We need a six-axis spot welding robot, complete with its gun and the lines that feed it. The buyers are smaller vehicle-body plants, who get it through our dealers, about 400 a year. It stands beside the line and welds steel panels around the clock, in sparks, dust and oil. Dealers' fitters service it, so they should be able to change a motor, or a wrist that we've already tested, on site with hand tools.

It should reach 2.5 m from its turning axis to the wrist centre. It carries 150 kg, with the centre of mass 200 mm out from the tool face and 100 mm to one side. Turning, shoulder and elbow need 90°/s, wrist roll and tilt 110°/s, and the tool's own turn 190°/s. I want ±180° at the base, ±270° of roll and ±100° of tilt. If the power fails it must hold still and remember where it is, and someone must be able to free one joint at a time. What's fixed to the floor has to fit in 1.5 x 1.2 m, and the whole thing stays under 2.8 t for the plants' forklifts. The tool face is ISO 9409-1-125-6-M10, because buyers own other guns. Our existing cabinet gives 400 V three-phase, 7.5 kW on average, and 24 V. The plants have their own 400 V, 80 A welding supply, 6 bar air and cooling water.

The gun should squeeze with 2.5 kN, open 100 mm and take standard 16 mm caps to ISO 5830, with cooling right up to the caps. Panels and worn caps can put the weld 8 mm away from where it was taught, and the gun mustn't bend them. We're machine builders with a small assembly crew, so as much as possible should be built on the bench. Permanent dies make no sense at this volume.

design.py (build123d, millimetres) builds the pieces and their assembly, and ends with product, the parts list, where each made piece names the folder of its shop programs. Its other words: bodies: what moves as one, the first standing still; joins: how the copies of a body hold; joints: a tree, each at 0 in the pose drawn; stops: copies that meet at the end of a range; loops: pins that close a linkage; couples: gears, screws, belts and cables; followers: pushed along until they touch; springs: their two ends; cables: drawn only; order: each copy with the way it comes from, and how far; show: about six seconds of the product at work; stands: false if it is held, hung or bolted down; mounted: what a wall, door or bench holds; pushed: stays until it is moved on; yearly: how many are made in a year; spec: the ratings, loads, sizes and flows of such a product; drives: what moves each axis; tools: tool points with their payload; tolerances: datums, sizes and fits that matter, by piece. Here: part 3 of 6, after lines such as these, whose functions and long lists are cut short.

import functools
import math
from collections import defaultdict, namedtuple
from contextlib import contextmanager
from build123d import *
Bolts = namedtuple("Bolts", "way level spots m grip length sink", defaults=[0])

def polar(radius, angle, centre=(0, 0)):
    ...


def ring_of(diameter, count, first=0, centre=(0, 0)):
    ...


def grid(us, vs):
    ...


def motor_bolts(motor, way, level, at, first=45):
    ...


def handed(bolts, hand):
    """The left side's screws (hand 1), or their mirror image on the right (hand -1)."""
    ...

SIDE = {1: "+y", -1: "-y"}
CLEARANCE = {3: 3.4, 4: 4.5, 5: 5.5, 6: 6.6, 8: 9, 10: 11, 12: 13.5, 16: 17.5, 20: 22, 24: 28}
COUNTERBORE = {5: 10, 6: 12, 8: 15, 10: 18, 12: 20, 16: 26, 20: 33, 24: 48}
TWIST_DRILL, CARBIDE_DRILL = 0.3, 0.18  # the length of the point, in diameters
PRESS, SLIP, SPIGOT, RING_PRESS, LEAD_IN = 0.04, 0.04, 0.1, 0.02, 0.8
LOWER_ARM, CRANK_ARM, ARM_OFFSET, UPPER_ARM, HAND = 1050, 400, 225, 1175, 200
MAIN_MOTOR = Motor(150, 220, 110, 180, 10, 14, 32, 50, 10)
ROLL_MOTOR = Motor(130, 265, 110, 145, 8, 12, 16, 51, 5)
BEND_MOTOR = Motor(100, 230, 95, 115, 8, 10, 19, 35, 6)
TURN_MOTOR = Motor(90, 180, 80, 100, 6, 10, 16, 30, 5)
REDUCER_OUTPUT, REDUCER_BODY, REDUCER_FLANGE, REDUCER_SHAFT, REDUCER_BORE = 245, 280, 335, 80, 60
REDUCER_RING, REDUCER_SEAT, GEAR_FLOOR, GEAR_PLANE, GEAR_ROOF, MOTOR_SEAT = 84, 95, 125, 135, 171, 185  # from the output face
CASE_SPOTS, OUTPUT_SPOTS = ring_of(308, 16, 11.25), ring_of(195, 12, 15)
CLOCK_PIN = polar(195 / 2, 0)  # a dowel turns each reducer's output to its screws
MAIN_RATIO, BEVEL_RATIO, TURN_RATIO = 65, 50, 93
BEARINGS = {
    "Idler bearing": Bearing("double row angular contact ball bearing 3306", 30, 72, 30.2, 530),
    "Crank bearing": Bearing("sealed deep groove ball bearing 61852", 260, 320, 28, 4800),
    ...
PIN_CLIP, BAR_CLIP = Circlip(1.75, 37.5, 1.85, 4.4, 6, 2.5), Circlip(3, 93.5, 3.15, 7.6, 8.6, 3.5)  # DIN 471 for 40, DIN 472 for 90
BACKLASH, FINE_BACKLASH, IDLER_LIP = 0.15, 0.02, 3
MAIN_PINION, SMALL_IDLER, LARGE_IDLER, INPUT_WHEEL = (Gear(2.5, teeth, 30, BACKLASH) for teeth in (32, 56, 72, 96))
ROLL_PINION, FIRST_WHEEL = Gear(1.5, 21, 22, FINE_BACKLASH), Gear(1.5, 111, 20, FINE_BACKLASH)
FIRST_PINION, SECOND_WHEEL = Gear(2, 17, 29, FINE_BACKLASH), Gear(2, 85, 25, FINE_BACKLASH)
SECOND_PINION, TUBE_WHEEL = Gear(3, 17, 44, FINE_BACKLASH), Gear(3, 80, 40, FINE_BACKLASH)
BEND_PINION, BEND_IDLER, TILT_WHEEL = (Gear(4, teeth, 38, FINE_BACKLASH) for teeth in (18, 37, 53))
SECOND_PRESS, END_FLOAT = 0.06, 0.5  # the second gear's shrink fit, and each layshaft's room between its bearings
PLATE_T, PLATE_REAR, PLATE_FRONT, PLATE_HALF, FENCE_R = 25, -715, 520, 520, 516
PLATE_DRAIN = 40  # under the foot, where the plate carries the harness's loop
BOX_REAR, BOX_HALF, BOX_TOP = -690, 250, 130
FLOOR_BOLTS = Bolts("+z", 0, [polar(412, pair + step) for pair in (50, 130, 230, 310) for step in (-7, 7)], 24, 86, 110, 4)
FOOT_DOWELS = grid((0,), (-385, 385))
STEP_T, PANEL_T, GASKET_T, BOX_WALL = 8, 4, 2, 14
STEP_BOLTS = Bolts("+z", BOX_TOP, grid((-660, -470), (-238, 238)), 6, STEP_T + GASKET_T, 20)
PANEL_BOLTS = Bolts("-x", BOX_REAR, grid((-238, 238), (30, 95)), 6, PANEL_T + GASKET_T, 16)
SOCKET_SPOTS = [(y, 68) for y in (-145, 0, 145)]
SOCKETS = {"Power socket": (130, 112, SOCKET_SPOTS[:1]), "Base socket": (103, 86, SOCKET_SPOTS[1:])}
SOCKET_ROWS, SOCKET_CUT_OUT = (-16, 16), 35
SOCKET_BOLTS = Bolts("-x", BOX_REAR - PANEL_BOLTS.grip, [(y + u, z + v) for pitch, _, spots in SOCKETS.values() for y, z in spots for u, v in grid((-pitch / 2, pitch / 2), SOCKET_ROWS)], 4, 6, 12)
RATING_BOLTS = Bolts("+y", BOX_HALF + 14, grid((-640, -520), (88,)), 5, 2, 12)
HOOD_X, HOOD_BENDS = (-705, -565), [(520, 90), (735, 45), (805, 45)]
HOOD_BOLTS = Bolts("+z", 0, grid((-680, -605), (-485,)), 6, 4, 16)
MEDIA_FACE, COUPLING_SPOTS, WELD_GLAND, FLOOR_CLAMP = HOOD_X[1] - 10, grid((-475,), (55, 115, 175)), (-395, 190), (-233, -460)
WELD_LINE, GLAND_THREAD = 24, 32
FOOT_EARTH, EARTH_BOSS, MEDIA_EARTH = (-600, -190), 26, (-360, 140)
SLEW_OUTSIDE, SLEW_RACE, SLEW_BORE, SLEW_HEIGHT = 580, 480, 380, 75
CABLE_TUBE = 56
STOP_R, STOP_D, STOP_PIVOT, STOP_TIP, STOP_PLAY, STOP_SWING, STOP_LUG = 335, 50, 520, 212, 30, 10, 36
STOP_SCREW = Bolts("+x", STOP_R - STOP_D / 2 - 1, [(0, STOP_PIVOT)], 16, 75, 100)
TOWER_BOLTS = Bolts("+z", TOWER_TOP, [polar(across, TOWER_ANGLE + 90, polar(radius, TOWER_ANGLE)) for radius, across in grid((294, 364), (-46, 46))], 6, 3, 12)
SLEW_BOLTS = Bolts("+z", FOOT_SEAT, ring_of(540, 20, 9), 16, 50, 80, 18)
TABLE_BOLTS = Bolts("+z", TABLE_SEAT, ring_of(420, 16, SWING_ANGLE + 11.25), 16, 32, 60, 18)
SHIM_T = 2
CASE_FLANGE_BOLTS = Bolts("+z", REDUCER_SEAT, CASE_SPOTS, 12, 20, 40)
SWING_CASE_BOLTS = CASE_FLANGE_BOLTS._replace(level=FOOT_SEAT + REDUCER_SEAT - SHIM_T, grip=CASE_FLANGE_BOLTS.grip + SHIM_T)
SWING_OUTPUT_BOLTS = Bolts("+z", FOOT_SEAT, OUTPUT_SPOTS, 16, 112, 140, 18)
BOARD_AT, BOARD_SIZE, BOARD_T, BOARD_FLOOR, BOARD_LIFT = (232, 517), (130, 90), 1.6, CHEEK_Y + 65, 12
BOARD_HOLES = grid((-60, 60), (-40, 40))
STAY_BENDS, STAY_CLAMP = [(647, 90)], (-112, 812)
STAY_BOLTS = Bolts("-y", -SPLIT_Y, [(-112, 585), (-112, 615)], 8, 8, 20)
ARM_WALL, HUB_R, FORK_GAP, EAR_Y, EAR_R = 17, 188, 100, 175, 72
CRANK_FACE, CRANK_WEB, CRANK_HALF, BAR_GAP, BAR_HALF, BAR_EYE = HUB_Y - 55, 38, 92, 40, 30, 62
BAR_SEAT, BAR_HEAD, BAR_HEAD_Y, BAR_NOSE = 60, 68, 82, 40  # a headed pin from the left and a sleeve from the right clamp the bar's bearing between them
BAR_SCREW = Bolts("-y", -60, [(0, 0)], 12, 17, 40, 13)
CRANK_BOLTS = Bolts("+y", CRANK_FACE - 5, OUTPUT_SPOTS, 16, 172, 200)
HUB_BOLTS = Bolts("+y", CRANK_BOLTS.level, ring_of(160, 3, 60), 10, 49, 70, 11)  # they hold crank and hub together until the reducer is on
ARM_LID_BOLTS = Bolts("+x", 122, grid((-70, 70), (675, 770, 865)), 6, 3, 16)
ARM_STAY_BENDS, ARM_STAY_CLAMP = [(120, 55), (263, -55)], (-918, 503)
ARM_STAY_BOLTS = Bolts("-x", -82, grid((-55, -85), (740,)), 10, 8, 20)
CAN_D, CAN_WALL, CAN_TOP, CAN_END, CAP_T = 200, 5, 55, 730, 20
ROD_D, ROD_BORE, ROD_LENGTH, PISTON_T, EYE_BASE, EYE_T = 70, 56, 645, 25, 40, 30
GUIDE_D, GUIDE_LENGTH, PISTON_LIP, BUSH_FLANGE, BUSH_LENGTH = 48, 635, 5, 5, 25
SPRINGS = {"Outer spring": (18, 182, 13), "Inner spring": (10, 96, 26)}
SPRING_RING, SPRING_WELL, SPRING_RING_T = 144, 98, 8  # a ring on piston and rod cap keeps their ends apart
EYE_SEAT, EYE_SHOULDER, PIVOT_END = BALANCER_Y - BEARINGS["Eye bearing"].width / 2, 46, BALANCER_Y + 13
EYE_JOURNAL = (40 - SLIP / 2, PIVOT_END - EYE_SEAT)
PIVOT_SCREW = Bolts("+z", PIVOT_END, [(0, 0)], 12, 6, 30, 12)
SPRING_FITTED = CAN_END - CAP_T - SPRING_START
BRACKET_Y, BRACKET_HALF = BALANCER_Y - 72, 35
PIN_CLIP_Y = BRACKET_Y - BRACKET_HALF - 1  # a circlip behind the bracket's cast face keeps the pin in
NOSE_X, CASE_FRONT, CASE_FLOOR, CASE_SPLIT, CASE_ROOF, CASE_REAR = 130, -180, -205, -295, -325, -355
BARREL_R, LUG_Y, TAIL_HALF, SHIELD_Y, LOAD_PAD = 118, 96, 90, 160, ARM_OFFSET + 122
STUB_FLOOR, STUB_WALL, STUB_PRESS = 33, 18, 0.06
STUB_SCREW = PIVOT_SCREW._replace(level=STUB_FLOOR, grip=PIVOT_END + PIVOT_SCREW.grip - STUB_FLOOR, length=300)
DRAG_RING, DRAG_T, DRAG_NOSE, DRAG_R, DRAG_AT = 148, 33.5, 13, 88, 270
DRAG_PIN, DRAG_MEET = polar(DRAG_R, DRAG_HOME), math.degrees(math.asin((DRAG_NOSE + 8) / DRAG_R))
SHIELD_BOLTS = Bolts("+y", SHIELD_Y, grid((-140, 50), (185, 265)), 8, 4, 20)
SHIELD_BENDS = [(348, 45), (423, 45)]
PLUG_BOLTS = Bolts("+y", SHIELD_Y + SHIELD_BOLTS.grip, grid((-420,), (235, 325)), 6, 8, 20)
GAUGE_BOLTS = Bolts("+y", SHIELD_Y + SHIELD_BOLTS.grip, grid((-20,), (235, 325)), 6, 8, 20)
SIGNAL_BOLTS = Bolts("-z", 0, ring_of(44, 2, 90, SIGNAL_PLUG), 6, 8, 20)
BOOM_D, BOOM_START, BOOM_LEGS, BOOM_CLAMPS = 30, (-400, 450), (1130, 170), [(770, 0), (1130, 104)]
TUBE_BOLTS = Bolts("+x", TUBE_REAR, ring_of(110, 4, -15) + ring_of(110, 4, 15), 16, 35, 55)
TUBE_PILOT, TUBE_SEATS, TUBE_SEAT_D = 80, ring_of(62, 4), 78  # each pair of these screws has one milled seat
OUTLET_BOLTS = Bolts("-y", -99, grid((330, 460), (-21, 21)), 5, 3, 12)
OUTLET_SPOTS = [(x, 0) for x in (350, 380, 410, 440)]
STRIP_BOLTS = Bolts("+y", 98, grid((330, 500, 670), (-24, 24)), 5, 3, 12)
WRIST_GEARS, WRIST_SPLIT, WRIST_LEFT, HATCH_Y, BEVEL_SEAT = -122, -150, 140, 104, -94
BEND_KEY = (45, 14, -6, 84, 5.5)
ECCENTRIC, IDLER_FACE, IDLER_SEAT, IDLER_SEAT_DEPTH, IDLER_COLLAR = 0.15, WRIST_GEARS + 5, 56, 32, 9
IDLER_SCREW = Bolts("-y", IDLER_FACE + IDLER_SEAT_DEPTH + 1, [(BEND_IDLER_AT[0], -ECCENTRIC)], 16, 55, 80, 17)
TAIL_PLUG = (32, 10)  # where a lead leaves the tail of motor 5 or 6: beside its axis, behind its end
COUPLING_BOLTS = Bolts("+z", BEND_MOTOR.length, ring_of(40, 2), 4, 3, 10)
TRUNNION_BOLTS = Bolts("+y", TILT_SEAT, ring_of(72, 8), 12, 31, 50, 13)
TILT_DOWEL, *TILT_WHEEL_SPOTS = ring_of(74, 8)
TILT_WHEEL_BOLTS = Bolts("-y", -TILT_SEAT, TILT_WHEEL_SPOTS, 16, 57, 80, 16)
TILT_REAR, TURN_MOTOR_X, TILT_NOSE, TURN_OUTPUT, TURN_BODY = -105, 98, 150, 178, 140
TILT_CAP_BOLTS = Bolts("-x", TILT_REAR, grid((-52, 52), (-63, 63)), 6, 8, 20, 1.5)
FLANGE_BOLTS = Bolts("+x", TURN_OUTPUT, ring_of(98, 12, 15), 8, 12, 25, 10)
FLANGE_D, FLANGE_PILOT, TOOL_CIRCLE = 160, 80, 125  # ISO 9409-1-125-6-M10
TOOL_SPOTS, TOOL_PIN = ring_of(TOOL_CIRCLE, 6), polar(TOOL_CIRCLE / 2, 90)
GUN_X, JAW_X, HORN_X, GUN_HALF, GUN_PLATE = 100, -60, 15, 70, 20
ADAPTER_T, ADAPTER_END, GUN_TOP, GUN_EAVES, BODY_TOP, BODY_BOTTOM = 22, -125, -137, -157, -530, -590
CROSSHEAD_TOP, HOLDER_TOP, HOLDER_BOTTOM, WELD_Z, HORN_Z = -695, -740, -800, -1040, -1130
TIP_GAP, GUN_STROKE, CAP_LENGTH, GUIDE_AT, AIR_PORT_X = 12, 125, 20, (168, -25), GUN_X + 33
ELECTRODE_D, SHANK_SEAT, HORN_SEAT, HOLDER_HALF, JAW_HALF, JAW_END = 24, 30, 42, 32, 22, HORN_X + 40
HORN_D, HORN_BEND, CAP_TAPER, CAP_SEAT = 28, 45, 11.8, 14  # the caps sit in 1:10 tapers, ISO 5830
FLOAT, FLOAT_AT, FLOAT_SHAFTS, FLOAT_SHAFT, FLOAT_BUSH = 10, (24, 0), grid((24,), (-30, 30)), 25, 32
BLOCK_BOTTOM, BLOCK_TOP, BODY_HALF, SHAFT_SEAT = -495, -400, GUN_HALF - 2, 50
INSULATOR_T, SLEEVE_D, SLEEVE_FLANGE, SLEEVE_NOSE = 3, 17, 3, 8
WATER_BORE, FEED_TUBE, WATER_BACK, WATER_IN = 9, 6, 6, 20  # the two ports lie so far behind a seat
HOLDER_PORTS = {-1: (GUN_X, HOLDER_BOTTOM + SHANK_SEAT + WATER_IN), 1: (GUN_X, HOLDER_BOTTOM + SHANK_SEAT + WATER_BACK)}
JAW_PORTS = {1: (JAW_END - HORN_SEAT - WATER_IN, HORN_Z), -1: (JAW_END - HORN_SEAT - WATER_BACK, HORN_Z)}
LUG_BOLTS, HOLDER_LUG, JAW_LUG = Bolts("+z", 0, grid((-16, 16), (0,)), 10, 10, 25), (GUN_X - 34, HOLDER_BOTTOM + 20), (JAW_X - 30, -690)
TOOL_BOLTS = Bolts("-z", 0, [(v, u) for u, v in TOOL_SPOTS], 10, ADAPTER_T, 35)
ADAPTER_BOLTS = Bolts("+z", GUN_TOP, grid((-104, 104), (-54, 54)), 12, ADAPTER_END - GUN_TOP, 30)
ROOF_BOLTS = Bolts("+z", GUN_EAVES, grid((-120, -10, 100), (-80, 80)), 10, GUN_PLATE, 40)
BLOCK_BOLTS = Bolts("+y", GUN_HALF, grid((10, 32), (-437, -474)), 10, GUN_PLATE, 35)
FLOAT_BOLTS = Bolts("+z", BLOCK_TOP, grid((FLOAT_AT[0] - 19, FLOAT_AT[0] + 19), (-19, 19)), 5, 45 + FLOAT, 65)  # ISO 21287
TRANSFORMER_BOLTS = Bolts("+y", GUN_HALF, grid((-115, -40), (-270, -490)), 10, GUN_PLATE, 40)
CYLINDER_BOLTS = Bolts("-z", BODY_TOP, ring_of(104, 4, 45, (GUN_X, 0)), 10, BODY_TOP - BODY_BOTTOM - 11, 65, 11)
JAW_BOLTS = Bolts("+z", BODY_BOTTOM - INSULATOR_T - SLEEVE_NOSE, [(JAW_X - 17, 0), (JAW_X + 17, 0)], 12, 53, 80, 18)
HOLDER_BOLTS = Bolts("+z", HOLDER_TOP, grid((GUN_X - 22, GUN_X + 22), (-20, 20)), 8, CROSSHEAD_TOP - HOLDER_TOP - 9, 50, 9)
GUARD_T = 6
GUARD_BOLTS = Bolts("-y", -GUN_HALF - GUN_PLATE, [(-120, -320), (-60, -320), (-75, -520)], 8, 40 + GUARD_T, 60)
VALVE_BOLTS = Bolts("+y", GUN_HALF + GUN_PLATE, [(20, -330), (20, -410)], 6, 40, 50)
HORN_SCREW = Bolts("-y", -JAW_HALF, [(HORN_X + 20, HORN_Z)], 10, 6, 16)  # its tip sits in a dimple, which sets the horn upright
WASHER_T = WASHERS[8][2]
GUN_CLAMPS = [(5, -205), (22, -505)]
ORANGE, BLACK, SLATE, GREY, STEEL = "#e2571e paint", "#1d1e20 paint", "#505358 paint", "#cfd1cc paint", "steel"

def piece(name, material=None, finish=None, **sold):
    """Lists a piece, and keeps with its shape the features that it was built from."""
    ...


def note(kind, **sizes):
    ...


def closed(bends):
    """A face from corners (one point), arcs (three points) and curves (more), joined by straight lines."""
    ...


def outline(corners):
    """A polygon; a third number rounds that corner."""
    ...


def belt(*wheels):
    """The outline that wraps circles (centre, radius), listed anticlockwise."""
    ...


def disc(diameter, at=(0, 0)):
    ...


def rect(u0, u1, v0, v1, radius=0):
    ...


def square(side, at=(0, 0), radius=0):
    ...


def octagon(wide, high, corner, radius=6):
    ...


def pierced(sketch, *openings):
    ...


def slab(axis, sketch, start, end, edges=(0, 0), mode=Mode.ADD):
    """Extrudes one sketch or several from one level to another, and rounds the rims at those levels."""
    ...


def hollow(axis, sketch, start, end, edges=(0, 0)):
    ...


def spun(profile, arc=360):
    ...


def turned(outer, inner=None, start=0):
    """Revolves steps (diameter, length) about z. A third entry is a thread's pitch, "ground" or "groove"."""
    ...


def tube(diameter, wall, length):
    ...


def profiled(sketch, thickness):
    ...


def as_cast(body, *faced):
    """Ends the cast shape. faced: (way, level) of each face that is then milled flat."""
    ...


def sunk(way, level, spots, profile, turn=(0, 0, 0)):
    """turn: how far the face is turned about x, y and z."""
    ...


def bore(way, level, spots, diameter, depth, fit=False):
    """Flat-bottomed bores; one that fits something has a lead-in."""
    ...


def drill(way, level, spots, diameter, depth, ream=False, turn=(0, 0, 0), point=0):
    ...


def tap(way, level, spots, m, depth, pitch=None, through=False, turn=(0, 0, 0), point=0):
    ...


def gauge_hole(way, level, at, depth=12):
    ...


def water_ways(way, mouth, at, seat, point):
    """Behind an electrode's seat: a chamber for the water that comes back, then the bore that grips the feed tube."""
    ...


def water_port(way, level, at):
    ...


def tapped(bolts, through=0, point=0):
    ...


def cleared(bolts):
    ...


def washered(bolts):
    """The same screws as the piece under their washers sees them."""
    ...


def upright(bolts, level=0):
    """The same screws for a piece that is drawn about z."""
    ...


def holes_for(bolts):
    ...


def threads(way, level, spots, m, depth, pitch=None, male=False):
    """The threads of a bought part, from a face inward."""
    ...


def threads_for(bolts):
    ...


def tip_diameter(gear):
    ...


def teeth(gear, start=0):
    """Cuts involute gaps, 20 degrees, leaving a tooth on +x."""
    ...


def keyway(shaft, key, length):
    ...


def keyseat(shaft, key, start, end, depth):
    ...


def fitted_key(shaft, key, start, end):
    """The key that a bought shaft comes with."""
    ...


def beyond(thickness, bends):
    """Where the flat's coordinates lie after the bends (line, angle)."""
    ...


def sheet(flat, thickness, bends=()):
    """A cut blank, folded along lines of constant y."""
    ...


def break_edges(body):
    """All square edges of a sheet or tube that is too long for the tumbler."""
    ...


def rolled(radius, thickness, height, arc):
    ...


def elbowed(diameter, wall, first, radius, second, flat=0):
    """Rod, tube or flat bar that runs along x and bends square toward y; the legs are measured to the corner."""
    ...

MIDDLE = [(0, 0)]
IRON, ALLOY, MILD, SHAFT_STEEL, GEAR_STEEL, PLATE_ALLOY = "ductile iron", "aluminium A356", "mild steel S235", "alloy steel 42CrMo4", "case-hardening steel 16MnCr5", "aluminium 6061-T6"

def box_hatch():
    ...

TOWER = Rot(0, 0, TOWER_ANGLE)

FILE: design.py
@piece("Tilt cap", ALLOY, ORANGE)
def make_tilt_cap():
    with BuildPart() as cap:
        slab("x", rect(-63, 63, -74, 74, 14), TILT_REAR, TILT_REAR - 22, (0, 7))
        hollow("x", octagon(112, 134, 28, 10), TILT_REAR, TILT_REAR - 15, (0, 4))
        hollow("x", [square(40, (1.23 * y, 1.19 * z), 8) for y, z in TILT_CAP_BOLTS.spots], TILT_REAR - TILT_CAP_BOLTS.grip - TILT_CAP_BOLTS.sink, TILT_REAR - 25)
        as_cast(cap, ("+x", TILT_REAR))
        cleared(TILT_CAP_BOLTS)
    return cap.part


# ---------------------------------------------------------------- gears and shafts
def keyed_wheel(gear, shaft, key, hub=(), recess=(), pin=None):
    length = gear.width + sum(step[1] for step in hub)
    with BuildPart() as wheel:
        turned([(tip_diameter(gear), gear.width), *hub], [*recess, (shaft, length - sum(step[1] for step in recess), "ground")])
        teeth(gear)
        keyway(shaft, key, length)
        if pin:
            drill("+z", gear.width, [pin], 16, 32, ream=True)
    return wheel.part


def idler(gear):
    bearing = BEARINGS["Idler bearing"]
    with BuildPart() as wheel:
        turned([(tip_diameter(gear), gear.width), (bearing.outside + 18, IDLER_LIP)], [(bearing.outside - RING_PRESS, bearing.width, "ground"), (bearing.outside - 10, gear.width + IDLER_LIP - bearing.width)])
        teeth(gear)
    return wheel.part


@piece("Main pinion", GEAR_STEEL, STEEL)
def make_main_pinion():
    return keyed_wheel(MAIN_PINION, MAIN_MOTOR.shaft, MAIN_MOTOR.key)


@piece("Small idler gear", GEAR_STEEL, STEEL)
def make_small_idler_gear():
    return idler(SMALL_IDLER)


@piece("Large idler gear", GEAR_STEEL, STEEL)
def make_large_idler_gear():
    return idler(LARGE_IDLER)


@piece("Input gear", GEAR_STEEL, STEEL)
def make_input_gear():
    """It is pressed on before the reducer is fitted, so the reducer's output screws go in through its web."""
    with BuildPart() as wheel:
        add(keyed_wheel(INPUT_WHEEL, REDUCER_SHAFT, 14))
        drill("+z", INPUT_WHEEL.width, OUTPUT_SPOTS, COUNTERBORE[SWING_OUTPUT_BOLTS.m], INPUT_WHEEL.width)
    return wheel.part


@piece("Axis 4 pinion", GEAR_STEEL, STEEL)
def make_axis_4_pinion():
    return keyed_wheel(ROLL_PINION, ROLL_MOTOR.shaft, ROLL_MOTOR.key)


@piece("First gear", GEAR_STEEL, STEEL)
def make_first_gear():
    return keyed_wheel(FIRST_WHEEL, 26, 8)


@piece("Second gear", GEAR_STEEL, STEEL)
def make_second_gear():
    return keyed_wheel(SECOND_WHEEL, *SECOND_KEY[:2])


@piece("Tube gear", GEAR_STEEL, STEEL)
def make_tube_gear():
    return keyed_wheel(TUBE_WHEEL, 105, 20, [(128, 35)], [(134, 4)], DRAG_PIN)


@piece("Drag ring", IRON, STEEL)
def make_drag_ring():
    blend = 11
    root = math.degrees(math.asin((DRAG_NOSE + blend) / (DRAG_RING / 2 + blend)))
    flank = [polar(blend, a, polar(DRAG_RING / 2 + blend, root)) for a in (270, 225 + root / 2, 180 + root)]
    with BuildPart() as ring:
        slab("z", closed([[(104, DRAG_NOSE)], flank, [polar(DRAG_RING / 2, a) for a in (root, 180, -root)], [(u, -v) for u, v in flank[::-1]], [(104, -DRAG_NOSE)]]), 0, DRAG_T)
        as_cast(ring, ("-z", 0), ("+z", DRAG_T))
        bore("+z", DRAG_T, MIDDLE, 128.3, DRAG_T, fit=True)
    return ring.part


JOURNAL = (25.01, 15, "ground")
FIRST_KEY, SECOND_KEY, TUBE_KEY = (26, 8, -229, -211, 4), (36, 10, -320, -298, 5), (105, 20, -271, -215, 7.5)  # shaft, width, from, to, depth


@piece("First layshaft", GEAR_STEEL, STEEL)
def make_first_layshaft():
    with BuildPart() as shaft:
        turned([JOURNAL, (28.6, 3), (tip_diameter(FIRST_PINION), FIRST_PINION.width), (28.6, 63), (FIRST_KEY[0] + PRESS, 25, "ground"), JOURNAL], start=CASE_ROOF - 15)
        teeth(FIRST_PINION, CASE_ROOF + 3)
        keyseat(*FIRST_KEY)
    return shaft.part


@piece("Second layshaft", GEAR_STEEL, STEEL)
def make_second_layshaft():
    with BuildPart() as shaft:
        turned([JOURNAL, (SECOND_KEY[0] + SECOND_PRESS, 30, "ground"), (42, 13), (tip_diameter(SECOND_PINION), SECOND_PINION.width), (32, 33), JOURNAL], start=CASE_ROOF - 15)
        teeth(SECOND_PINION, CASE_ROOF + 43)
        keyseat(*SECOND_KEY)
    return shaft.part


@piece("Axis 5 pinion", GEAR_STEEL, STEEL)
def make_axis_5_pinion():
    """Cut on its shaft, which is keyed and shrunk into the gearbox's hollow output."""
    with BuildPart() as pinion:
        turned([(BEND_KEY[0] + PRESS, 102, "ground"), (50, -WRIST_GEARS - 90), (tip_diameter(BEND_PINION), BEND_PINION.width)], start=-12)
        teeth(BEND_PINION, -WRIST_GEARS)
        keyseat(*BEND_KEY)
        tap("+z", BEND_PINION.width - WRIST_GEARS, MIDDLE, 20, 30)  # for a puller
    return pinion.part


@piece("Wrist idler gear", GEAR_STEEL, STEEL)
def make_wrist_idler_gear():
    outside = BEARINGS["Wrist idler bearing"].outside
    with BuildPart() as wheel:
        turned([(tip_diameter(BEND_IDLER), BEND_IDLER.width)], [(outside - PRESS, BEND_IDLER.width - 4, "ground"), (outside - 8, 4)])
        teeth(BEND_IDLER)
    return wheel.part


@piece("Tilt gear", GEAR_STEEL, STEEL)
def make_tilt_gear():
    """Its hub is the tilt body's right trunnion."""
    with BuildPart() as wheel:
        turned([(100.01, 34, "ground"), (116, 1), (tip_diameter(TILT_WHEEL), TILT_WHEEL.width)], [(36, 35 + TILT_WHEEL.width)])
        teeth(TILT_WHEEL, 35)
        cleared(upright(TILT_WHEEL_BOLTS))
        drill("-z", 0, [TILT_DOWEL], 16 + SLIP / 2, 24, ream=True)  # ground F7, to slide over the dowel
    return wheel.part


@piece("Tube shaft", SHAFT_STEEL, STEEL, threads=threads("+z", -279, MIDDLE, 100, 21, 2, male=True))
def make_tube_shaft():
    with BuildPart() as shaft:
        turned([(95, 65), (100, 21, 2), (96, 4), (TUBE_KEY[0] + PRESS, 72, "ground"), (110.02, 28, "ground"), (118, 253), (130.02, 32, "ground"), (150, 25), (TUBE_PILOT - SLIP, 8)], [(70, 508)], start=CASE_REAR - 10)
        keyseat(*TUBE_KEY)
        tapped(upright(TUBE_BOLTS, TUBE_BOLTS.level))
    return shaft.part


# ---------------------------------------------------------------- other turned pieces
def stepped(outer, inner=None, start=0):
    with BuildPart() as part:
        turned(outer, inner, start)
    return part.part


def collar(outside, bore_d, length):
    return stepped([(outside, length)], [(bore_d, length)])


@piece("Reducer shim", MILD, STEEL)
def make_reducer_shim():
    return blank(pierced(disc(REDUCER_FLANGE), disc(REDUCER_BODY + 3), *holes_for(SWING_CASE_BOLTS)), SHIM_T)


@piece("Idler pin", SHAFT_STEEL, STEEL)
def make_idler_pin():
    with BuildPart() as pin:
        turned([(26 + PRESS, 36, "ground"), (30.01, 29.2, "ground"), (42 - 2 * SLIP, 10.8), (37, 4, "groove"), (42 - 2 * SLIP, 4.5)])
        tap("+z", 84.5, MIDDLE, 12, 22)  # for a puller
    return pin.part


@piece("Idler spacer", "steel C45", STEEL)
def make_idler_spacer():
    return collar(41, 26.3, GEAR_PLANE - GEAR_FLOOR)

@piece("Wrist idler pin", SHAFT_STEEL, STEEL)
def make_wrist_idler_pin():
    ring = BEARINGS["Wrist idler bearing"]
    journal, top = ring.bore + RING_PRESS, IDLER_COLLAR + ring.width
    with BuildPart() as pin:
        turned([(IDLER_SEAT - SLIP / 2, IDLER_SEAT_DEPTH, "ground"), (80, IDLER_COLLAR), (ring.bore - 2, 3, "groove"), (journal + 2 * ECCENTRIC + 0.1, ring.width - 3)],
               [(CLEARANCE[16], IDLER_SCREW.grip - 1), (COUNTERBORE[16], IDLER_SCREW.sink)], -IDLER_SEAT_DEPTH)
        hollow("z", pierced(disc(80), disc(journal, (0, ECCENTRIC))), IDLER_COLLAR, top)
        note("eccentric", d=journal, at=(0, ECCENTRIC), start=IDLER_COLLAR + 3, end=top)
        drill("+z", top, ring_of(48, 2), 6, 8)  # for a pin spanner
    return pin.part


@piece("Cable tube", MILD, STEEL)
def make_cable_tube():
    return stepped([(CABLE_TUBE, 190), (CABLE_TUBE + 4 + 2 * PRESS, 14), (70, 3)], [(50, 207)])


@piece("Stop pin", SHAFT_STEEL, ORANGE)
def make_stop_pin():
    with BuildPart() as pin:
        turned([(STOP_D, STOP_PIVOT - STOP_TIP + 25)], start=STOP_TIP - STOP_PIVOT)
        drill("+x", STOP_D / 2, MIDDLE, STOP_SCREW.m + 0.1, STOP_D, ream=True)
    return pin.part


@piece("Crank hub", "steel C45", "blackened steel")
def make_crank_hub():
    with BuildPart() as hub:
        turned([(250 - SPIGOT, 6), (260.02, 44), (274, 15)], [(130, 60), (REDUCER_OUTPUT + SPIGOT, 5)])
        drill("+z", 60, CRANK_BOLTS.spots, CLEARANCE[16], 60)
        cleared(upright(HUB_BOLTS))
        for way, level in (("-z", 0), ("+z", 60)):
            drill(way, level, [CLOCK_PIN], 10, 14, ream=True)
    return hub.part


@piece("Bar pin", SHAFT_STEEL, ORANGE)
def make_bar_pin():
    ring = BEARINGS["Bar bearing"]
    with BuildPart() as pin:
        turned([(BAR_NOSE - SLIP, 1 - BAR_SCREW.level - ring.width / 2, "ground"), (ring.bore + RING_PRESS, ring.width - 1, "ground"), (BAR_SEAT - 3, BAR_GAP - ring.width / 2),
                (BAR_SEAT + PRESS, BAR_HEAD_Y - BAR_GAP, "ground"), (BAR_HEAD, TAIL_HALF - BAR_HEAD_Y)], start=BAR_SCREW.level)
        tapped(BAR_SCREW._replace(way="-z"))
        tap("+z", TAIL_HALF, MIDDLE, 20, 30)  # for a puller
    return pin.part


@piece("Bar sleeve", SHAFT_STEEL, ORANGE)
def make_bar_sleeve():
    start, floor, head = BEARINGS["Bar bearing"].width / 2, 2 - BAR_SCREW.level, BAR_HEAD_Y + 1
    return stepped([(BAR_SEAT - 3, BAR_GAP - start), (BAR_SEAT + PRESS, head - BAR_GAP, "ground"), (BAR_HEAD, TAIL_HALF - head)],
                   [(BAR_NOSE, floor - start), (CLEARANCE[12], TAIL_HALF - BAR_SCREW.sink - floor), (COUNTERBORE[12], BAR_SCREW.sink)], start)


@piece("Stub shaft", SHAFT_STEEL, "blackened steel", threads=threads("+z", EAR_Y, MIDDLE, 60, 14, 2, male=True))
def make_stub_shaft():
    """Shrunk into the elbow housing, and tied there by the pivot cap's screw; it carries the elbow bearing and, outside, a balancer's ear."""
    with BuildPart() as shaft:
        turned([(65 + STUB_PRESS, LUG_Y - STUB_FLOOR, "ground"), (65.01, EAR_Y - 18 - LUG_Y, "ground"), (57, 4), (60, 14, 2), (55, EYE_SEAT - 8 - EAR_Y), (EYE_SHOULDER, 8), EYE_JOURNAL], start=STUB_FLOOR)
        for way, level in (("+z", PIVOT_END), ("-z", STUB_FLOOR)):
            drill(way, level, MIDDLE, CLEARANCE[STUB_SCREW.m], (PIVOT_END - STUB_FLOOR) / 2 + 1)
    return shaft.part


@piece("Elbow bearing cover", PLATE_ALLOY, ORANGE)
def make_elbow_bearing_cover():
    return stepped([(BEARINGS["Elbow bearing"].outside + PRESS, 10), (130, 8)], [(84, 11), (56, 7)], start=-10)


@piece("Balancer pin", SHAFT_STEEL, "blackened steel")
def make_balancer_pin():
    seat = 40 + PRESS
    shank = [(seat, 5), (PIN_CLIP.groove, PIN_CLIP.slot, "groove"), (seat, BRACKET_Y + BRACKET_HALF - PIN_CLIP_Y)]
    with BuildPart() as pin:
        turned([*shank, (EYE_SHOULDER, EYE_SEAT - BRACKET_Y - BRACKET_HALF), EYE_JOURNAL], start=BRACKET_Y + BRACKET_HALF - sum(step[1] for step in shank))
        tapped(PIVOT_SCREW)
    return pin.part


@piece("Pivot cap", "steel C45", ORANGE)
def make_pivot_cap():
    return stepped([(EYE_SHOULDER, 4), (64, 13)], [(CLEARANCE[PIVOT_SCREW.m], PIVOT_SCREW.grip - 1), (COUNTERBORE[PIVOT_SCREW.m], PIVOT_SCREW.sink)])


@piece("Trunnion", SHAFT_STEEL, STEEL)
def make_trunnion():
    with BuildPart() as trunnion:
        turned([(100.01, 34 + SHIM_T, "ground"), (116, 10 - SHIM_T)], [(36, 44)])
        cleared(upright(TRUNNION_BOLTS))
    return trunnion.part


@piece("Tilt shim", MILD, STEEL)
def make_tilt_shim():
    """Ground 0.03 thicker than the gap that is measured under the trunnion's flange, which preloads both tilt bearings."""
    return blank(pierced(disc(116), disc(100.6)), SHIM_T)


@piece("Tool flange", SHAFT_STEEL, "blackened steel")
def make_tool_flange():
    """ISO 9409-1-125-6-M10."""
    with BuildPart() as flange:
        turned([(FLANGE_D, 25)], [(120 + SLIP, 3), (40, 14), (FLANGE_PILOT, 8)], start=HAND - 25)
        cleared(upright(FLANGE_BOLTS, TURN_OUTPUT))
        tap("+z", HAND, TOOL_SPOTS, 10, 17)
        drill("+z", HAND, [TOOL_PIN], 10, 14, ream=True)
        gauge_hole("-y", -FLANGE_D / 2, (0, HAND - 12))
    return flange.part


# ---------------------------------------------------------------- balancer
def sawn(diameter, wall, length):
    with BuildPart() as part:
        tube(diameter, wall, length)
    return part.part


CAN_BORE = CAN_D - 2 * CAN_WALL


@piece("Balancer tube", MILD, ORANGE)
def make_balancer_tube():
    length = CAN_END - CAN_TOP - CAP_T
    with BuildPart() as shell:
        tube(CAN_D, CAN_WALL, length)
        break_edges(shell)
        drill("-x", -CAN_D / 2, [(0, length - 70)], 8, CAN_WALL + 1)  # the springs are greased here
    return shell.part


@piece("Balancer top cap", MILD, ORANGE)
def make_balancer_top_cap():
    with BuildPart() as cap:
        turned([(CAN_D, CAP_T / 2), (CAN_BORE - 0.6, CAP_T / 2), (GUIDE_D - 8.6, 8)])
        tap("-z", 0, ring_of(128, 2, 45), 16, CAP_T, through=True)  # breathers; two M16 x 240 jacking screws in them hold the piston while the balancer is hung or taken off
    return cap.part


@piece("Balancer rod cap", MILD, ORANGE)
def make_balancer_rod_cap():
    return stepped([(SPRING_RING, SPRING_RING_T), (CAN_BORE - 0.6, CAP_T / 2), (CAN_D, CAP_T / 2)], [(SPRING_WELL, SPRING_RING_T + 6), (ROD_D + 14, CAP_T - 10), (ROD_D + 18, 4, "groove")], -SPRING_RING_T)


@piece("Rod guide ring", "acetal (POM)", "black plastic")
def make_rod_guide_ring():
    """Its barb springs out behind the step in the rod cap."""
    return stepped([(SPRING_WELL - 0.4, 6), (ROD_D + 14, CAP_T - 9.8, "groove"), (ROD_D + 15.2, 3.8)], [(ROD_D + 0.4, CAP_T)])


@piece("Balancer rod", "structural steel S355", "chrome")
def make_balancer_rod():
    return sawn(ROD_D, (ROD_D - ROD_BORE) / 2, ROD_LENGTH)


@piece("Balancer piston", MILD, STEEL)
def make_balancer_piston():
    return stepped([(CAN_BORE - 6, PISTON_T), (SPRING_RING, SPRING_RING_T)], [(GUIDE_D + 12, PISTON_LIP), (ROD_D + 0.3, PISTON_T - PISTON_LIP), (SPRING_WELL, SPRING_RING_T)])


@piece("Piston bush", "phosphor bronze", "bronze")
def make_piston_bush():
    """It carries the rod's inner end on the guide tube; its flange is shut in between the rod and the piston's lip."""
    return stepped([(ROD_D + 0.2, BUSH_FLANGE), (ROD_BORE - 0.5, BUSH_LENGTH - BUSH_FLANGE)], [(GUIDE_D + 0.5, BUSH_LENGTH)])


@piece("Rod plug", MILD, ORANGE)
def make_rod_plug():
    return stepped([(ROD_BORE - 0.6, 15), (ROD_D, 5)], start=-15)


@piece("Guide tube", MILD, STEEL)
def make_guide_tube():
    return sawn(GUIDE_D, 4, GUIDE_LENGTH)


@piece("Guide bush", "phosphor bronze", "bronze")
def make_guide_bush():
    return collar(ROD_BORE - 0.5, GUIDE_D + 0.1, 40)


def eye(sketch, *holes):
    """Its lip lies outboard of the bearing and under the pivot cap, so the eye can leave neither way."""
    bearing = BEARINGS["Eye bearing"]
    with BuildPart() as part:
        profiled(sketch, EYE_T)
        bore("+z", EYE_T, MIDDLE, bearing.outside - RING_PRESS, EYE_T - 4, fit=True)
        bore("+z", 4, MIDDLE, bearing.outside - 6, 4)
        for at in holes:
            drill("+z", EYE_T, [at], 14, EYE_T)
    return part.part


@piece("Balancer ear", "structural steel S355", ORANGE)
def make_balancer_ear():
    return eye(outline([(CAN_TOP, -58), (CAN_TOP, 58), (-62, 46, 45), (-62, -46, 45)]), (-47, 0))


@piece("Rod eye", "structural steel S355", ORANGE)
def make_rod_eye():
    return eye(outline([(-EYE_BASE, 26), (-EYE_BASE, -26), (-18, -43, 20), (43, -43, 42), (43, 43, 42), (-18, 43, 20)]))


def coil(name):
    wire, outside, _ = SPRINGS[name]
    return sawn(outside, wire, SPRING_FITTED)


@piece("Outer spring", "spring steel", "blackened steel")
def make_outer_spring():
    return coil("Outer spring")


@piece("Inner spring", "spring steel", "blackened steel")
def make_inner_spring():
    return coil("Inner spring")


# ---------------------------------------------------------------- sheet and plate
def blank(flat, thickness, bends=(), brushed=False):
    with BuildPart() as part:
        sheet(flat, thickness, bends)
        if brushed:
            break_edges(part)
    return part.part


@piece("Base plate", MILD, "#8d8b80 paint")
def make_base_plate():
    anchors = [disc(26, at) for at in ((465, 465), (465, -465), (-465, 465), (-465, -390))]
    with BuildPart() as plate:
        sheet(pierced(rect(PLATE_REAR, PLATE_FRONT, -PLATE_HALF, PLATE_HALF, 15), disc(PLATE_DRAIN), *anchors), PLATE_T)
        tapped(upright(FLOOR_BOLTS, PLATE_T), through=PLATE_T)
        tapped(upright(HOOD_BOLTS, PLATE_T))
        drill("+z", PLATE_T, FOOT_DOWELS, 16, PLATE_T, ream=True)
        cleared(Bolts("-z", PLATE_T, [FLOOR_CLAMP], 10, 13, 25, 12))
    return plate.part


def fence(height, arc):
    with BuildPart() as strip:
        rolled(FENCE_R, 3, height, arc)
        break_edges(strip)
    return strip.part


@piece("High fence", MILD, "#a8935a paint")
def make_high_fence():
    return fence(125, 72)


@piece("Low fence", MILD, BLACK)
def make_low_fence():
    return fence(65, 100)


@piece("Step plate", "aluminium 5052-H32", "aluminium")
def make_step_plate():
    windows = [rect(-785, -700, y - 60, y + 60, 26) for y, _ in SOCKET_SPOTS]
    return blank(pierced(outline([(-810, -256, 55), (-432, -256, 8), (-432, 256, 8), (-810, 256, 55)]), *windows, *holes_for(STEP_BOLTS)), STEP_T)


@piece("Rating plate", "aluminium 5052-H32", "aluminium")
def make_rating_plate():
    return blank(pierced(rect(-663, -497, 66, 110, 4), *holes_for(RATING_BOLTS)), RATING_BOLTS.grip)


# Both gaskets are cut from 3 mm closed-cell foam, and drawn as the screws squeeze them
@piece("Step gasket", "foam", "black rubber")
def make_step_gasket():
    return blank(pierced(rect(BOX_REAR, -434, -BOX_HALF, BOX_HALF, 4), box_hatch(), *holes_for(STEP_BOLTS)), GASKET_T)


@piece("Panel gasket", "foam", "black rubber")
def make_panel_gasket():
    return blank(pierced(rect(-BOX_HALF, BOX_HALF, 4, BOX_TOP - 2, 4), rect(24 - BOX_HALF, BOX_HALF - 24, BOX_WALL, BOX_TOP - BOX_WALL, 4), *holes_for(PANEL_BOLTS)), GASKET_T)


@piece("Socket panel", MILD, "zinc steel")
def make_socket_panel():
    cut_outs = [Pos(*at) * rect(-wide / 2, wide / 2, -SOCKET_CUT_OUT / 2, SOCKET_CUT_OUT / 2, 3) for _, wide, spots in SOCKETS.values() for at in spots]
    with BuildPart() as panel:
        sheet(pierced(rect(-BOX_HALF, BOX_HALF, 4, BOX_TOP - 2, 4), *cut_outs, *holes_for(PANEL_BOLTS)), PANEL_T)
        break_edges(panel)
        tapped(upright(SOCKET_BOLTS, PANEL_T), through=PANEL_T)
    return panel.part


@piece("Media hood", MILD, GREY)
def make_media_hood():
    return blank(pierced(rect(-HOOD_X[1], -HOOD_X[0], 465, 950, 4), *[disc(CLEARANCE[6], (-x, -y)) for x, y in HOOD_BOLTS.spots]), HOOD_BOLTS.grip, HOOD_BENDS)


HOOD_WALL = -(beyond(HOOD_BOLTS.grip, HOOD_BENDS[:1]) * Pos(0, 600, HOOD_BOLTS.grip)).position.Y


@piece("Media panel", MILD, GREY)
def make_media_panel():
    with BuildPart() as panel:
        sheet(outline([(HOOD_WALL, 12), (-330, 12, 4), (-330, 260, 4), (HOOD_WALL + 52, 260), (HOOD_WALL, 208)]), 6)
        tap("+z", 6, COUPLING_SPOTS, 20, 6, 1.5, through=True)
        tap("+z", 6, [WELD_GLAND], GLAND_THREAD, 6, 1.5, through=True)
        tap("+z", 6, [MEDIA_EARTH], 6, 6, through=True)
    return panel.part


@piece("Frame hose stay", MILD, BLACK)
def make_frame_hose_stay():
    x, end = STAY_CLAMP
    return blank(pierced(rect(x - 18, x + 18, 570, end + 20, 4), disc(CLEARANCE[10], STAY_CLAMP), *holes_for(STAY_BOLTS)), STAY_BOLTS.grip, STAY_BENDS)


@piece("Arm hose stay", "structural steel S355", "zinc steel")
def make_arm_hose_stay():
    flat = outline([(-765, 38, 4), (-715, 38, 4), (-715, 328, 30), (-900, 525, 8), (-940, 525, 8), (-940, 485, 8), (-765, 298, 10)])
    return blank(pierced(flat, disc(CLEARANCE[10], ARM_STAY_CLAMP), *[disc(CLEARANCE[10], (-z, -y)) for y, z in ARM_STAY_BOLTS.spots]), ARM_STAY_BOLTS.grip, ARM_STAY_BENDS, brushed=True)


@piece("Lower arm lid", MILD, ORANGE)
def make_lower_arm_lid():
    return blank(pierced(rect(-83, 83, 661, 879, 19), *holes_for(ARM_LID_BOLTS)), ARM_LID_BOLTS.grip)


@piece("Tower lid", MILD, ORANGE)
def make_tower_lid():
    return blank(pierced(TOWER * rect(282, 376, -58, 58, 14), *holes_for(TOWER_BOLTS)), TOWER_BOLTS.grip)


@piece("Tube lid", MILD, ORANGE)
def make_tube_lid():
    return blank(pierced(rect(316, 684, -32, 32, 8), *holes_for(STRIP_BOLTS)), STRIP_BOLTS.grip, brushed=True)


@piece("Outlet plate", MILD, ORANGE)
def make_outlet_plate():
    with BuildPart() as plate:
        sheet(pierced(rect(319, 471, -30, 30, 8), *holes_for(OUTLET_BOLTS)), OUTLET_BOLTS.grip)
        tap("+z", 3, OUTLET_SPOTS, 16, 3, 1, through=True)
    return plate.part


@piece("Elbow shield", MILD, BLACK)
def make_elbow_shield():
    return blank(pierced(rect(-505, 95, 105, 600, 8), *holes_for(SHIELD_BOLTS), *holes_for(PLUG_BOLTS), *holes_for(GAUGE_BOLTS), *holes_for(SIGNAL_BOLTS)), SHIELD_BOLTS.grip, SHIELD_BENDS, brushed=True)


@piece("Hose boom", MILD, BLACK)
def make_hose_boom():
    with BuildPart() as boom:
        elbowed(BOOM_D, 4, BOOM_LEGS[0], 2 * BOOM_D, BOOM_LEGS[1])
        drill("+z", BOOM_D / 2, BOOM_CLAMPS, 10.5, BOOM_D)
    return boom.part


def bare_board():
    wide, high = BOARD_SIZE
    with BuildPart() as board:
        slab("z", pierced(rect(-wide / 2, wide / 2, -high / 2, high / 2), *[disc(4.3, at) for at in BOARD_HOLES]), 0, BOARD_T)
    return board.part


@piece("Measurement board", "FR4", "green plastic")
def make_measurement_board():
    return bare_board()


@piece("Brake board", "FR4", "green plastic")
def make_brake_board():
    return bare_board()


# ---------------------------------------------------------------- welding gun
@piece("Adapter flange", MILD, BLACK)
def make_adapter_flange():
    """Mates with ISO 9409-1-125-6-M10."""
    with BuildPart() as flange:
        turned([(210, ADAPTER_T), (FLANGE_PILOT - SLIP, 6)], [(50, ADAPTER_T + 6)], start=-ADAPTER_T)
        drill("+z", 0, TOOL_BOLTS.spots, CLEARANCE[10], ADAPTER_T)
        drill("+z", 0, [TOOL_PIN[::-1]], 10, 14, ream=True)
    return flange.part


@piece("Adapter tube", MILD, BLACK)
def make_adapter_tube():
    return sawn(90, 8, -ADAPTER_END - ADAPTER_T)


@piece("Adapter plate", MILD, BLACK)
def make_adapter_plate():
    key_ways = [belt(((x, y), 7), ((x, 2 * y), 7)) if abs(y) > 55 else disc(14, (x, y)) for x, y in TOOL_BOLTS.spots]
    return blank(pierced(rect(-120, 120, -70, 70, 8), *holes_for(ADAPTER_BOLTS), *key_ways), ADAPTER_BOLTS.grip)


@piece("Gun top plate", PLATE_ALLOY, SLATE)
def make_gun_top_plate():
    with BuildPart() as plate:
        sheet(rect(-140, 122, -98, 98, 5), GUN_PLATE)
        cleared(upright(ROOF_BOLTS))
        tapped(upright(ADAPTER_BOLTS, GUN_PLATE), through=GUN_PLATE)
    return plate.part


@piece("Gun side plate", PLATE_ALLOY, SLATE)
def make_gun_side_plate():
    flat = outline([(-140, GUN_EAVES), (120, GUN_EAVES), (120, -245, 20), (45, -440, 40), (45, BODY_BOTTOM, 5), (-100, BODY_BOTTOM, 10), (-140, -510, 20)])
    window = outline([(32, -200, 12), (98, -200, 12), (98, -243, 12), (68, -318, 12), (32, -270, 12)])
    with BuildPart() as plate:
        sheet(pierced(flat, window, disc(64, (-70, -410))), GUN_PLATE)
        drill("+z", GUN_PLATE, BLOCK_BOLTS.spots + TRANSFORMER_BOLTS.spots + GUN_CLAMPS, CLEARANCE[10], GUN_PLATE)
        for bolts in (GUARD_BOLTS, VALVE_BOLTS):
            tapped(upright(bolts, GUN_PLATE), through=GUN_PLATE)
        tapped(ROOF_BOLTS._replace(way="+y", spots=[(x, GUN_PLATE / 2) for x, y in ROOF_BOLTS.spots if y > 0]))
    return plate.part


@piece("Gun guard plate", "aluminium 5052-H32", "aluminium")
def make_gun_guard_plate():
    flat = outline([(-225, -290, 6), (-75, -290, 10), (-50, -235, 6), (-28, -235, 6), (-28, -420, 20), (-60, -490, 20), (-60, -585, 6), (-212, -585, 6), (-225, -440, 30)])
    spare = grid((-200, -165), (-315, -345, -375, -400)) + grid((-130, -100), (-365, -395)) + grid((-190, -155, -120, -85), (-555,)) + grid((-195, -160, -110), (-520,)) + [(-200, -440), (-75, -425), (-92, -312)]
    return blank(pierced(flat, disc(72, (-135, -460)), disc(30, (-58, -365)), *[disc(12, at) for at in spare], *holes_for(GUARD_BOLTS)), GUARD_T, brushed=True)


@piece("Gun post", PLATE_ALLOY, "aluminium")
def make_gun_post():
    return collar(25, CLEARANCE[10], 40)


@piece("Gun body", PLATE_ALLOY, SLATE)
def make_gun_body():
    high = BODY_TOP - BODY_BOTTOM
    with BuildPart() as body:
        profiled(outline([(-100, -BODY_HALF), (50, -BODY_HALF), (186, -48, 10), (186, 48, 10), (50, BODY_HALF), (-100, BODY_HALF)]), high)
        bore("+z", high, [(GUN_X, 0)], 40, high)
        drill("+z", high, [GUIDE_AT], 22, high, ream=True)
        cleared(CYLINDER_BOLTS._replace(level=high))
        bore("+z", high, JAW_BOLTS.spots, 28, BODY_TOP - sleeve_seat())
        drill("+z", sleeve_seat() - BODY_BOTTOM, JAW_BOLTS.spots, SLEEVE_D, sleeve_seat() - BODY_BOTTOM, ream=True)
        bore("+z", high, FLOAT_SHAFTS, FLOAT_SHAFT - PRESS, SHAFT_SEAT, fit=True)
        tap("+z", high, [FLOAT_AT], 10, 22, 1.25)
    return body.part


def sleeve_seat():
    return JAW_BOLTS.level + washered(JAW_BOLTS).grip - SLEEVE_FLANGE


@piece("Insulating sleeve", "phenolic laminate", "#6b4a2f plastic")
def make_insulating_sleeve():
    """Keeps the welding current from the gun body, and locates the fixed arm as a hollow dowel."""
    shank = sleeve_seat() - JAW_BOLTS.level - 1
    return stepped([(SLEEVE_D - SLIP, shank), (27, SLEEVE_FLANGE)], [(12.5, shank + SLEEVE_FLANGE)], -shank)


@piece("Insulating plate", "phenolic laminate", "#6b4a2f plastic")
def make_insulating_plate():
    with BuildPart() as plate:
        profiled(rect(JAW_X - 35, JAW_X + 35, -JAW_HALF - 5, JAW_HALF + 5, 5), INSULATOR_T)
        drill("+z", INSULATOR_T, JAW_BOLTS.spots, SLEEVE_D + 0.5, INSULATOR_T)
    return plate.part


@piece("Equaliser block", PLATE_ALLOY, SLATE)
def make_equaliser_block():
    high = BLOCK_TOP - BLOCK_BOTTOM
    with BuildPart() as block:
        profiled(rect(-2, 48, -GUN_HALF, GUN_HALF), high)
        for way, level in (("+z", high), ("-z", 0)):
            bore(way, level, FLOAT_SHAFTS, FLOAT_BUSH, 25 + FLOAT * (way == "+z"), fit=True)
        bore("+z", high - 25 - FLOAT, FLOAT_SHAFTS, FLOAT_SHAFT + 3, high - 50 - FLOAT)
        drill("+z", high, [FLOAT_AT], 14, high)
        tapped(upright(FLOAT_BOLTS, high))
        for hand in SIDE:
            tapped(handed(BLOCK_BOLTS._replace(spots=[(x, z - BLOCK_BOTTOM) for x, z in BLOCK_BOLTS.spots]), hand))
    return block.part


@piece("Crosshead", "phenolic laminate", "#9a9c98 plastic")
def make_crosshead():
    """Insulates the moving electrode from the cylinder, and keeps it from turning."""
    high = CROSSHEAD_TOP - HOLDER_TOP
    with BuildPart() as head:
        profiled(outline([(64, -42, 6), (186, -42, 10), (186, -5, 10), (138, 34, 10), (64, 34, 6)]), high)
        tap("+z", high, [(GUN_X, 0)], 20, high, 1.5, through=True)
        tap("+z", high, [GUIDE_AT], 12, 28)
        bore("+z", high, HOLDER_BOLTS.spots, 17, HOLDER_BOLTS.sink + WASHER_T)
        cleared(upright(HOLDER_BOLTS._replace(grip=HOLDER_BOLTS.grip - WASHER_T, sink=0)))
    return head.part


def cap_seat(way, level, at):
    """Drilled in two steps, and ground to the taper."""
    for diameter, depth in ((11, CAP_SEAT / 2), (10.2, CAP_SEAT)):
        drill(way, level, [at], diameter, depth, point=TWIST_DRILL)
    taper = [(CAP_TAPER / 2, 0), ((CAP_TAPER - CAP_SEAT / 10) / 2, -CAP_SEAT)]
    sunk(way, level, [at], [(0, 0), *taper, (0, -CAP_SEAT)])
    note("taper", way=way, level=level, at=at, profile=taper)


@piece("Electrode holder", "copper", "#4b4038 paint")
def make_electrode_holder():
    high = HOLDER_TOP - HOLDER_BOTTOM
    with BuildPart() as holder:
        profiled(rect(HOLDER_LUG[0], 2 * GUN_X - HOLDER_LUG[0], -HOLDER_HALF, HOLDER_HALF, 6), high)
        tapped(upright(HOLDER_BOLTS, high))
        bore("-z", 0, [(GUN_X, 0)], ELECTRODE_D, SHANK_SEAT, fit=True)
        water_ways("-z", 0, (GUN_X, 0), SHANK_SEAT, CARBIDE_DRILL)
        for hand, (x, z) in HOLDER_PORTS.items():
            water_port(SIDE[hand], hand * HOLDER_HALF, (x, z - HOLDER_BOTTOM))
        tapped(LUG_BOLTS._replace(way="-x", level=HOLDER_LUG[0], spots=[(y, HOLDER_LUG[1] - HOLDER_BOTTOM) for y, _ in LUG_BOLTS.spots]))
    return holder.part


@piece("Electrode shank", "copper", "copper")
def make_electrode_shank():
    length = HOLDER_BOTTOM - WELD_Z - TIP_GAP - CAP_LENGTH
    with BuildPart() as shank:
        turned([(18, 60), (24, 70), (30, length - 130), (ELECTRODE_D + 2 * PRESS, SHANK_SEAT - 2)], [(WATER_BORE, length + SHANK_SEAT - 2)])
        cap_seat("-z", 0, (0, 0))
    return shank.part


@piece("Fixed electrode arm", "copper", "#3b3a38 paint")
def make_fixed_electrode_arm():
    top = BODY_BOTTOM - INSULATOR_T
    drop, reach = top - HORN_Z, JAW_END - JAW_X
    bolts = JAW_BOLTS._replace(way="-x", level=SLEEVE_NOSE, spots=[(x - JAW_X, y) for x, y in JAW_BOLTS.spots])
    with BuildPart() as arm:
        elbowed(60, 0, drop, 70, reach, 2 * JAW_HALF)
        drill("-x", 0, bolts.spots, SLEEVE_D, SLEEVE_NOSE, ream=True, point=TWIST_DRILL)
        tapped(bolts)
        drill("+y", reach, [(drop, 0)], HORN_D - 2 * PRESS, HORN_SEAT, ream=True, point=TWIST_DRILL)
        water_ways("+y", reach, (drop, 0), HORN_SEAT, TWIST_DRILL)
        for hand, (x, _) in JAW_PORTS.items():
            water_port("-z" if hand > 0 else "+z", -hand * JAW_HALF, (drop, x - JAW_X))
        tap("+z", JAW_HALF, [(drop, reach - 20)], HORN_SCREW.m, 14, through=True)
        tapped(LUG_BOLTS._replace(way="-y", level=JAW_LUG[0] - JAW_X, spots=[(top - JAW_LUG[1] + u, 0) for u, _ in LUG_BOLTS.spots]))
    return arm.part


@piece("Electrode horn", "copper", "copper")
def make_electrode_horn():
    rise = WELD_Z - CAP_LENGTH - HORN_Z
    with BuildPart() as horn:
        elbowed(HORN_D, (HORN_D - WATER_BORE) / 2, GUN_X - HORN_X, HORN_BEND, rise)
        cap_seat("+y", rise, (GUN_X - HORN_X, 0))
        drill("+z", HORN_D / 2, [(HORN_SCREW.spots[0][0] - HORN_X, 0)], HORN_SCREW.m + 0.5, 2, point=TWIST_DRILL)
    return horn.part


# ---------------------------------------------------------------- bought parts
def plain(outer, inner=None, start=0):
    """A bought round part: steps (diameter, length) with sharp edges."""
    def contour(steps):
        ends = [start + sum(length for _, length in steps[:k]) for k in range(len(steps) + 1)]
        return [(d / 2, z) for k, (d, _) in enumerate(steps) for z in ends[k:k + 2]]
    return spun(contour(outer) + contour(inner or [(0, sum(length for _, length in outer))])[::-1])


def rotor_steps(motor, play=0):
    """Shaft, magnet drum, brake disc and resolver; with play, the room that they turn in."""
    shaft, drum = motor.shaft + 0.02 + play, motor.length - 110
    return [(shaft, motor.reach + 25 - play), (0.6 * motor.side + 10 * play, drum + 2 * play), (shaft, 20 - 2 * play), (0.55 * motor.side + 10 * play, 10 + 2 * play), (shaft, 20 - 2 * play), (38 + 10 * play, 20 + 2 * play)]

def stator(motor, glands=True):
    corner = 0.3 * motor.side
    with BuildPart() as case:
        slab("z", square(motor.side, radius=8), 0, motor.flange)
        slab("z", octagon(motor.side - 4, motor.side - 4, corner), motor.flange, motor.length - 50)
        slab("z", octagon(motor.side, motor.side, corner), motor.length - 50, motor.length, (0, 4))
        add(plain([(motor.pilot - SLIP, 3), (motor.pilot - 5, 4), (motor.pilot - SLIP, 3)], start=-10))
        hollow("z", pierced(square(2 * motor.side), octagon(motor.side - 3, motor.side - 3, corner)), motor.length - 11, motor.length - 10)  # the end cover's seam
        heads = [(hand * 0.36 * motor.side, v * 0.2 * motor.side) for hand, v in grid(SIDE, SIDE)]
        hollow("z", [pierced(disc(11, at), disc(8.5, at)) for at in heads] + [outline(ring_of(4.6, 6, 0, at)) for at in heads], motor.length - 3, motor.length)
        if glands:
            slab("x", rect(-motor.side / 5 + 1, motor.side / 5 - 1, motor.length - 43, motor.length - 13, 4), motor.side / 2 - 2, motor.side / 2 + 3)
            slab("x", [disc(20, (y, motor.length - 28)) for y in (-14, 14)], motor.side / 2 - 2, motor.side / 2 + 14)
            slab("y", disc(14, (0, motor.length / 3)), -motor.side / 2 - 1, motor.side / 2 + 1)
        else:  # keyed angle sockets for power and resolver, inside the case's outline
            for hand in SIDE:
                slab("z", square(20, (0, hand * 12), 4), motor.length, motor.length + 21, (0, 3))
                slab("y", disc(17, (0, motor.length + TAIL_PLUG[1])), hand * 12, hand * TAIL_PLUG[0])
        if motor == BEND_MOTOR:
            tapped(COUPLING_BOLTS)
        add(plain(rotor_steps(motor, 0.1), start=-motor.reach), mode=Mode.SUBTRACT)
        cleared(motor_bolts(motor, "+z", 0, (0, 0)))
    return case.part


def rotor(motor):
    with BuildPart() as shaft:
        add(plain(rotor_steps(motor), start=-motor.reach))
        fitted_key(motor.shaft, motor.key, 1 - motor.reach, 20 - motor.reach)
    return shaft.part


MAIN_SERVO = "AC servo motor 400 V 6 kW, 19 N m at 3000 rpm, with oil seal, resolver, PTC thermal protector and 24 V brake 45 N m"
ROLL_SERVO = "AC servo motor 400 V 2.5 kW, 8 N m at 3000 rpm, flange 130, with oil seal, resolver, PTC thermal protector and 24 V brake 18 N m"
BEND_SERVO = "AC servo motor 400 V 2.5 kW, 8 N m at 3000 rpm, flange 100, with resolver, PTC thermal protector and 24 V brake 14 N m"
TURN_SERVO = "AC servo motor 400 V 1.6 kW, 5 N m at 3000 rpm, with resolver, PTC thermal protector and 24 V brake 9 N m"
MAIN_REDUCER = f"hollow shaft cycloidal reducer {MAIN_RATIO}:1, 4900 N m, with angular contact output bearings and lip seal"
BEVEL_GEARBOX = f"sealed right-angle bevel planetary gearbox {BEVEL_RATIO}:1, 450 N m, 1100 N m peak, steel case, keyed hollow output in taper roller bearings"
TURN_REDUCER = f"cycloidal reducer {TURN_RATIO}:1, 600 N m, with angular contact output bearings and lip seal"
SLEWING_RING = f"sealed crossed roller slewing bearing {SLEW_BORE} x {SLEW_OUTSIDE} x {SLEW_HEIGHT}"
GUN_CYLINDER = f"tie rod air cylinder 80 x {GUN_STROKE}, 3016 N at 6 bar, with two position switches"
FLOAT_CYLINDER = f"compact air cylinder 40 x {FLOAT}, 686 N at 6 bar, with extended rod and a 24 V proportional pressure valve for both chambers"


@piece("Main motor stator", finish=ORANGE, bought=MAIN_SERVO, grams=17000)
def make_main_motor_stator():
    return stator(MAIN_MOTOR)


@piece("Main motor rotor", finish=STEEL, bought=MAIN_SERVO, grams=6000)
def make_main_motor_rotor():
    return rotor(MAIN_MOTOR)


@piece("Axis 4 motor stator", finish=ORANGE, bought=ROLL_SERVO, grams=11000)
def make_axis_4_motor_stator():
    return stator(ROLL_MOTOR)


@piece("Axis 4 motor rotor", finish=STEEL, bought=ROLL_SERVO, grams=3500)
def make_axis_4_motor_rotor():
    return rotor(ROLL_MOTOR)


@piece("Axis 5 motor stator", finish=BLACK, bought=BEND_SERVO, grams=6500, threads=threads_for(COUPLING_BOLTS))
def make_axis_5_motor_stator():
    return stator(BEND_MOTOR, glands=False)


@piece("Axis 5 motor rotor", finish=STEEL, bought=BEND_SERVO, grams=2500)
def make_axis_5_motor_rotor():
    return rotor(BEND_MOTOR)


@piece("Axis 6 motor stator", finish=BLACK, bought=TURN_SERVO, grams=4200)
def make_axis_6_motor_stator():
    return stator(TURN_MOTOR, glands=False)


@piece("Axis 6 motor rotor", finish=STEEL, bought=TURN_SERVO, grams=1500)
def make_axis_6_motor_rotor():
    return rotor(TURN_MOTOR)


@piece("Main reducer case", STEEL, "blackened steel", bought=MAIN_REDUCER, grams=19000)
def make_main_reducer_case():
    body = REDUCER_BODY - SPIGOT
    with BuildPart() as case:
        add(plain([(body, REDUCER_RING - 12), (REDUCER_BODY - 5, 4), (body, REDUCER_SEAT - REDUCER_RING - 2), (REDUCER_FLANGE, 20), (body, 15)], [(REDUCER_OUTPUT + 0.1, 20.05), (230.1, 69.9), (REDUCER_OUTPUT + 0.1, 30.05)], start=10))
        cleared(CASE_FLANGE_BOLTS)
    return case.part


@piece("Main reducer output", STEEL, "blackened steel", bought=MAIN_REDUCER, grams=33000)
def make_main_reducer_output():
    with BuildPart() as carrier:
        add(plain([(REDUCER_OUTPUT, 30), (230, 70), (REDUCER_OUTPUT, 30)], [(REDUCER_SHAFT + 0.12, 39.95), (110.1, 50.1), (REDUCER_SHAFT + 0.12, 39.95)]))
        cleared(upright(SWING_OUTPUT_BOLTS))
        hollow("z", belt(*[((CLOCK_PIN[0] + along, 0), 5 + SLIP / 2) for along in (-1, 1)]), 0, 14)
    return carrier.part


@piece("Main reducer input", STEEL, STEEL, bought=MAIN_REDUCER, grams=4500)
def make_main_reducer_input():
    with BuildPart() as shaft:
        add(plain([(REDUCER_SHAFT + 0.02, 35), (110, 50), (REDUCER_SHAFT + 0.02, 75)], [(REDUCER_BORE, 160)], start=5))
        fitted_key(REDUCER_SHAFT, 14, GEAR_PLANE + 1, GEAR_PLANE + 29)
    return shaft.part


@piece("Slewing bearing outer ring", STEEL, BLACK, bought=SLEWING_RING, grams=42000)
def make_slewing_bearing_outer_ring():
    with BuildPart() as ring:
        add(plain([(SLEW_OUTSIDE, 68)], [(SLEW_RACE, 24.95), (SLEW_RACE + 24, 24.1), (SLEW_RACE, 18.95)]))
        cleared(upright(SLEW_BOLTS))
    return ring.part


@piece("Slewing bearing inner ring", STEEL, BLACK, bought=SLEWING_RING, grams=38000, threads=threads_for(upright(TABLE_BOLTS, SLEW_HEIGHT)))
def make_slewing_bearing_inner_ring():
    race = SLEW_RACE - 0.1
    with BuildPart() as ring:
        add(plain([(race, 20), (race + 24, 24), (race, 26)], [(SLEW_BORE, 70)], start=5))
        tapped(upright(TABLE_BOLTS, SLEW_HEIGHT))
    return ring.part


SLEEVE_SEAT = [(40.1, 4.95), (46.1, 6.1)]


def input_sleeve(motor, length):
    with BuildPart() as sleeve:
        add(plain([(40, 4), (46, 6), (40, length - 10)], [(motor.shaft + SLIP, motor.reach - 11), (0, length - motor.reach + 11)]))
        keyway(motor.shaft, motor.key, motor.reach - 11)
    return sleeve.part
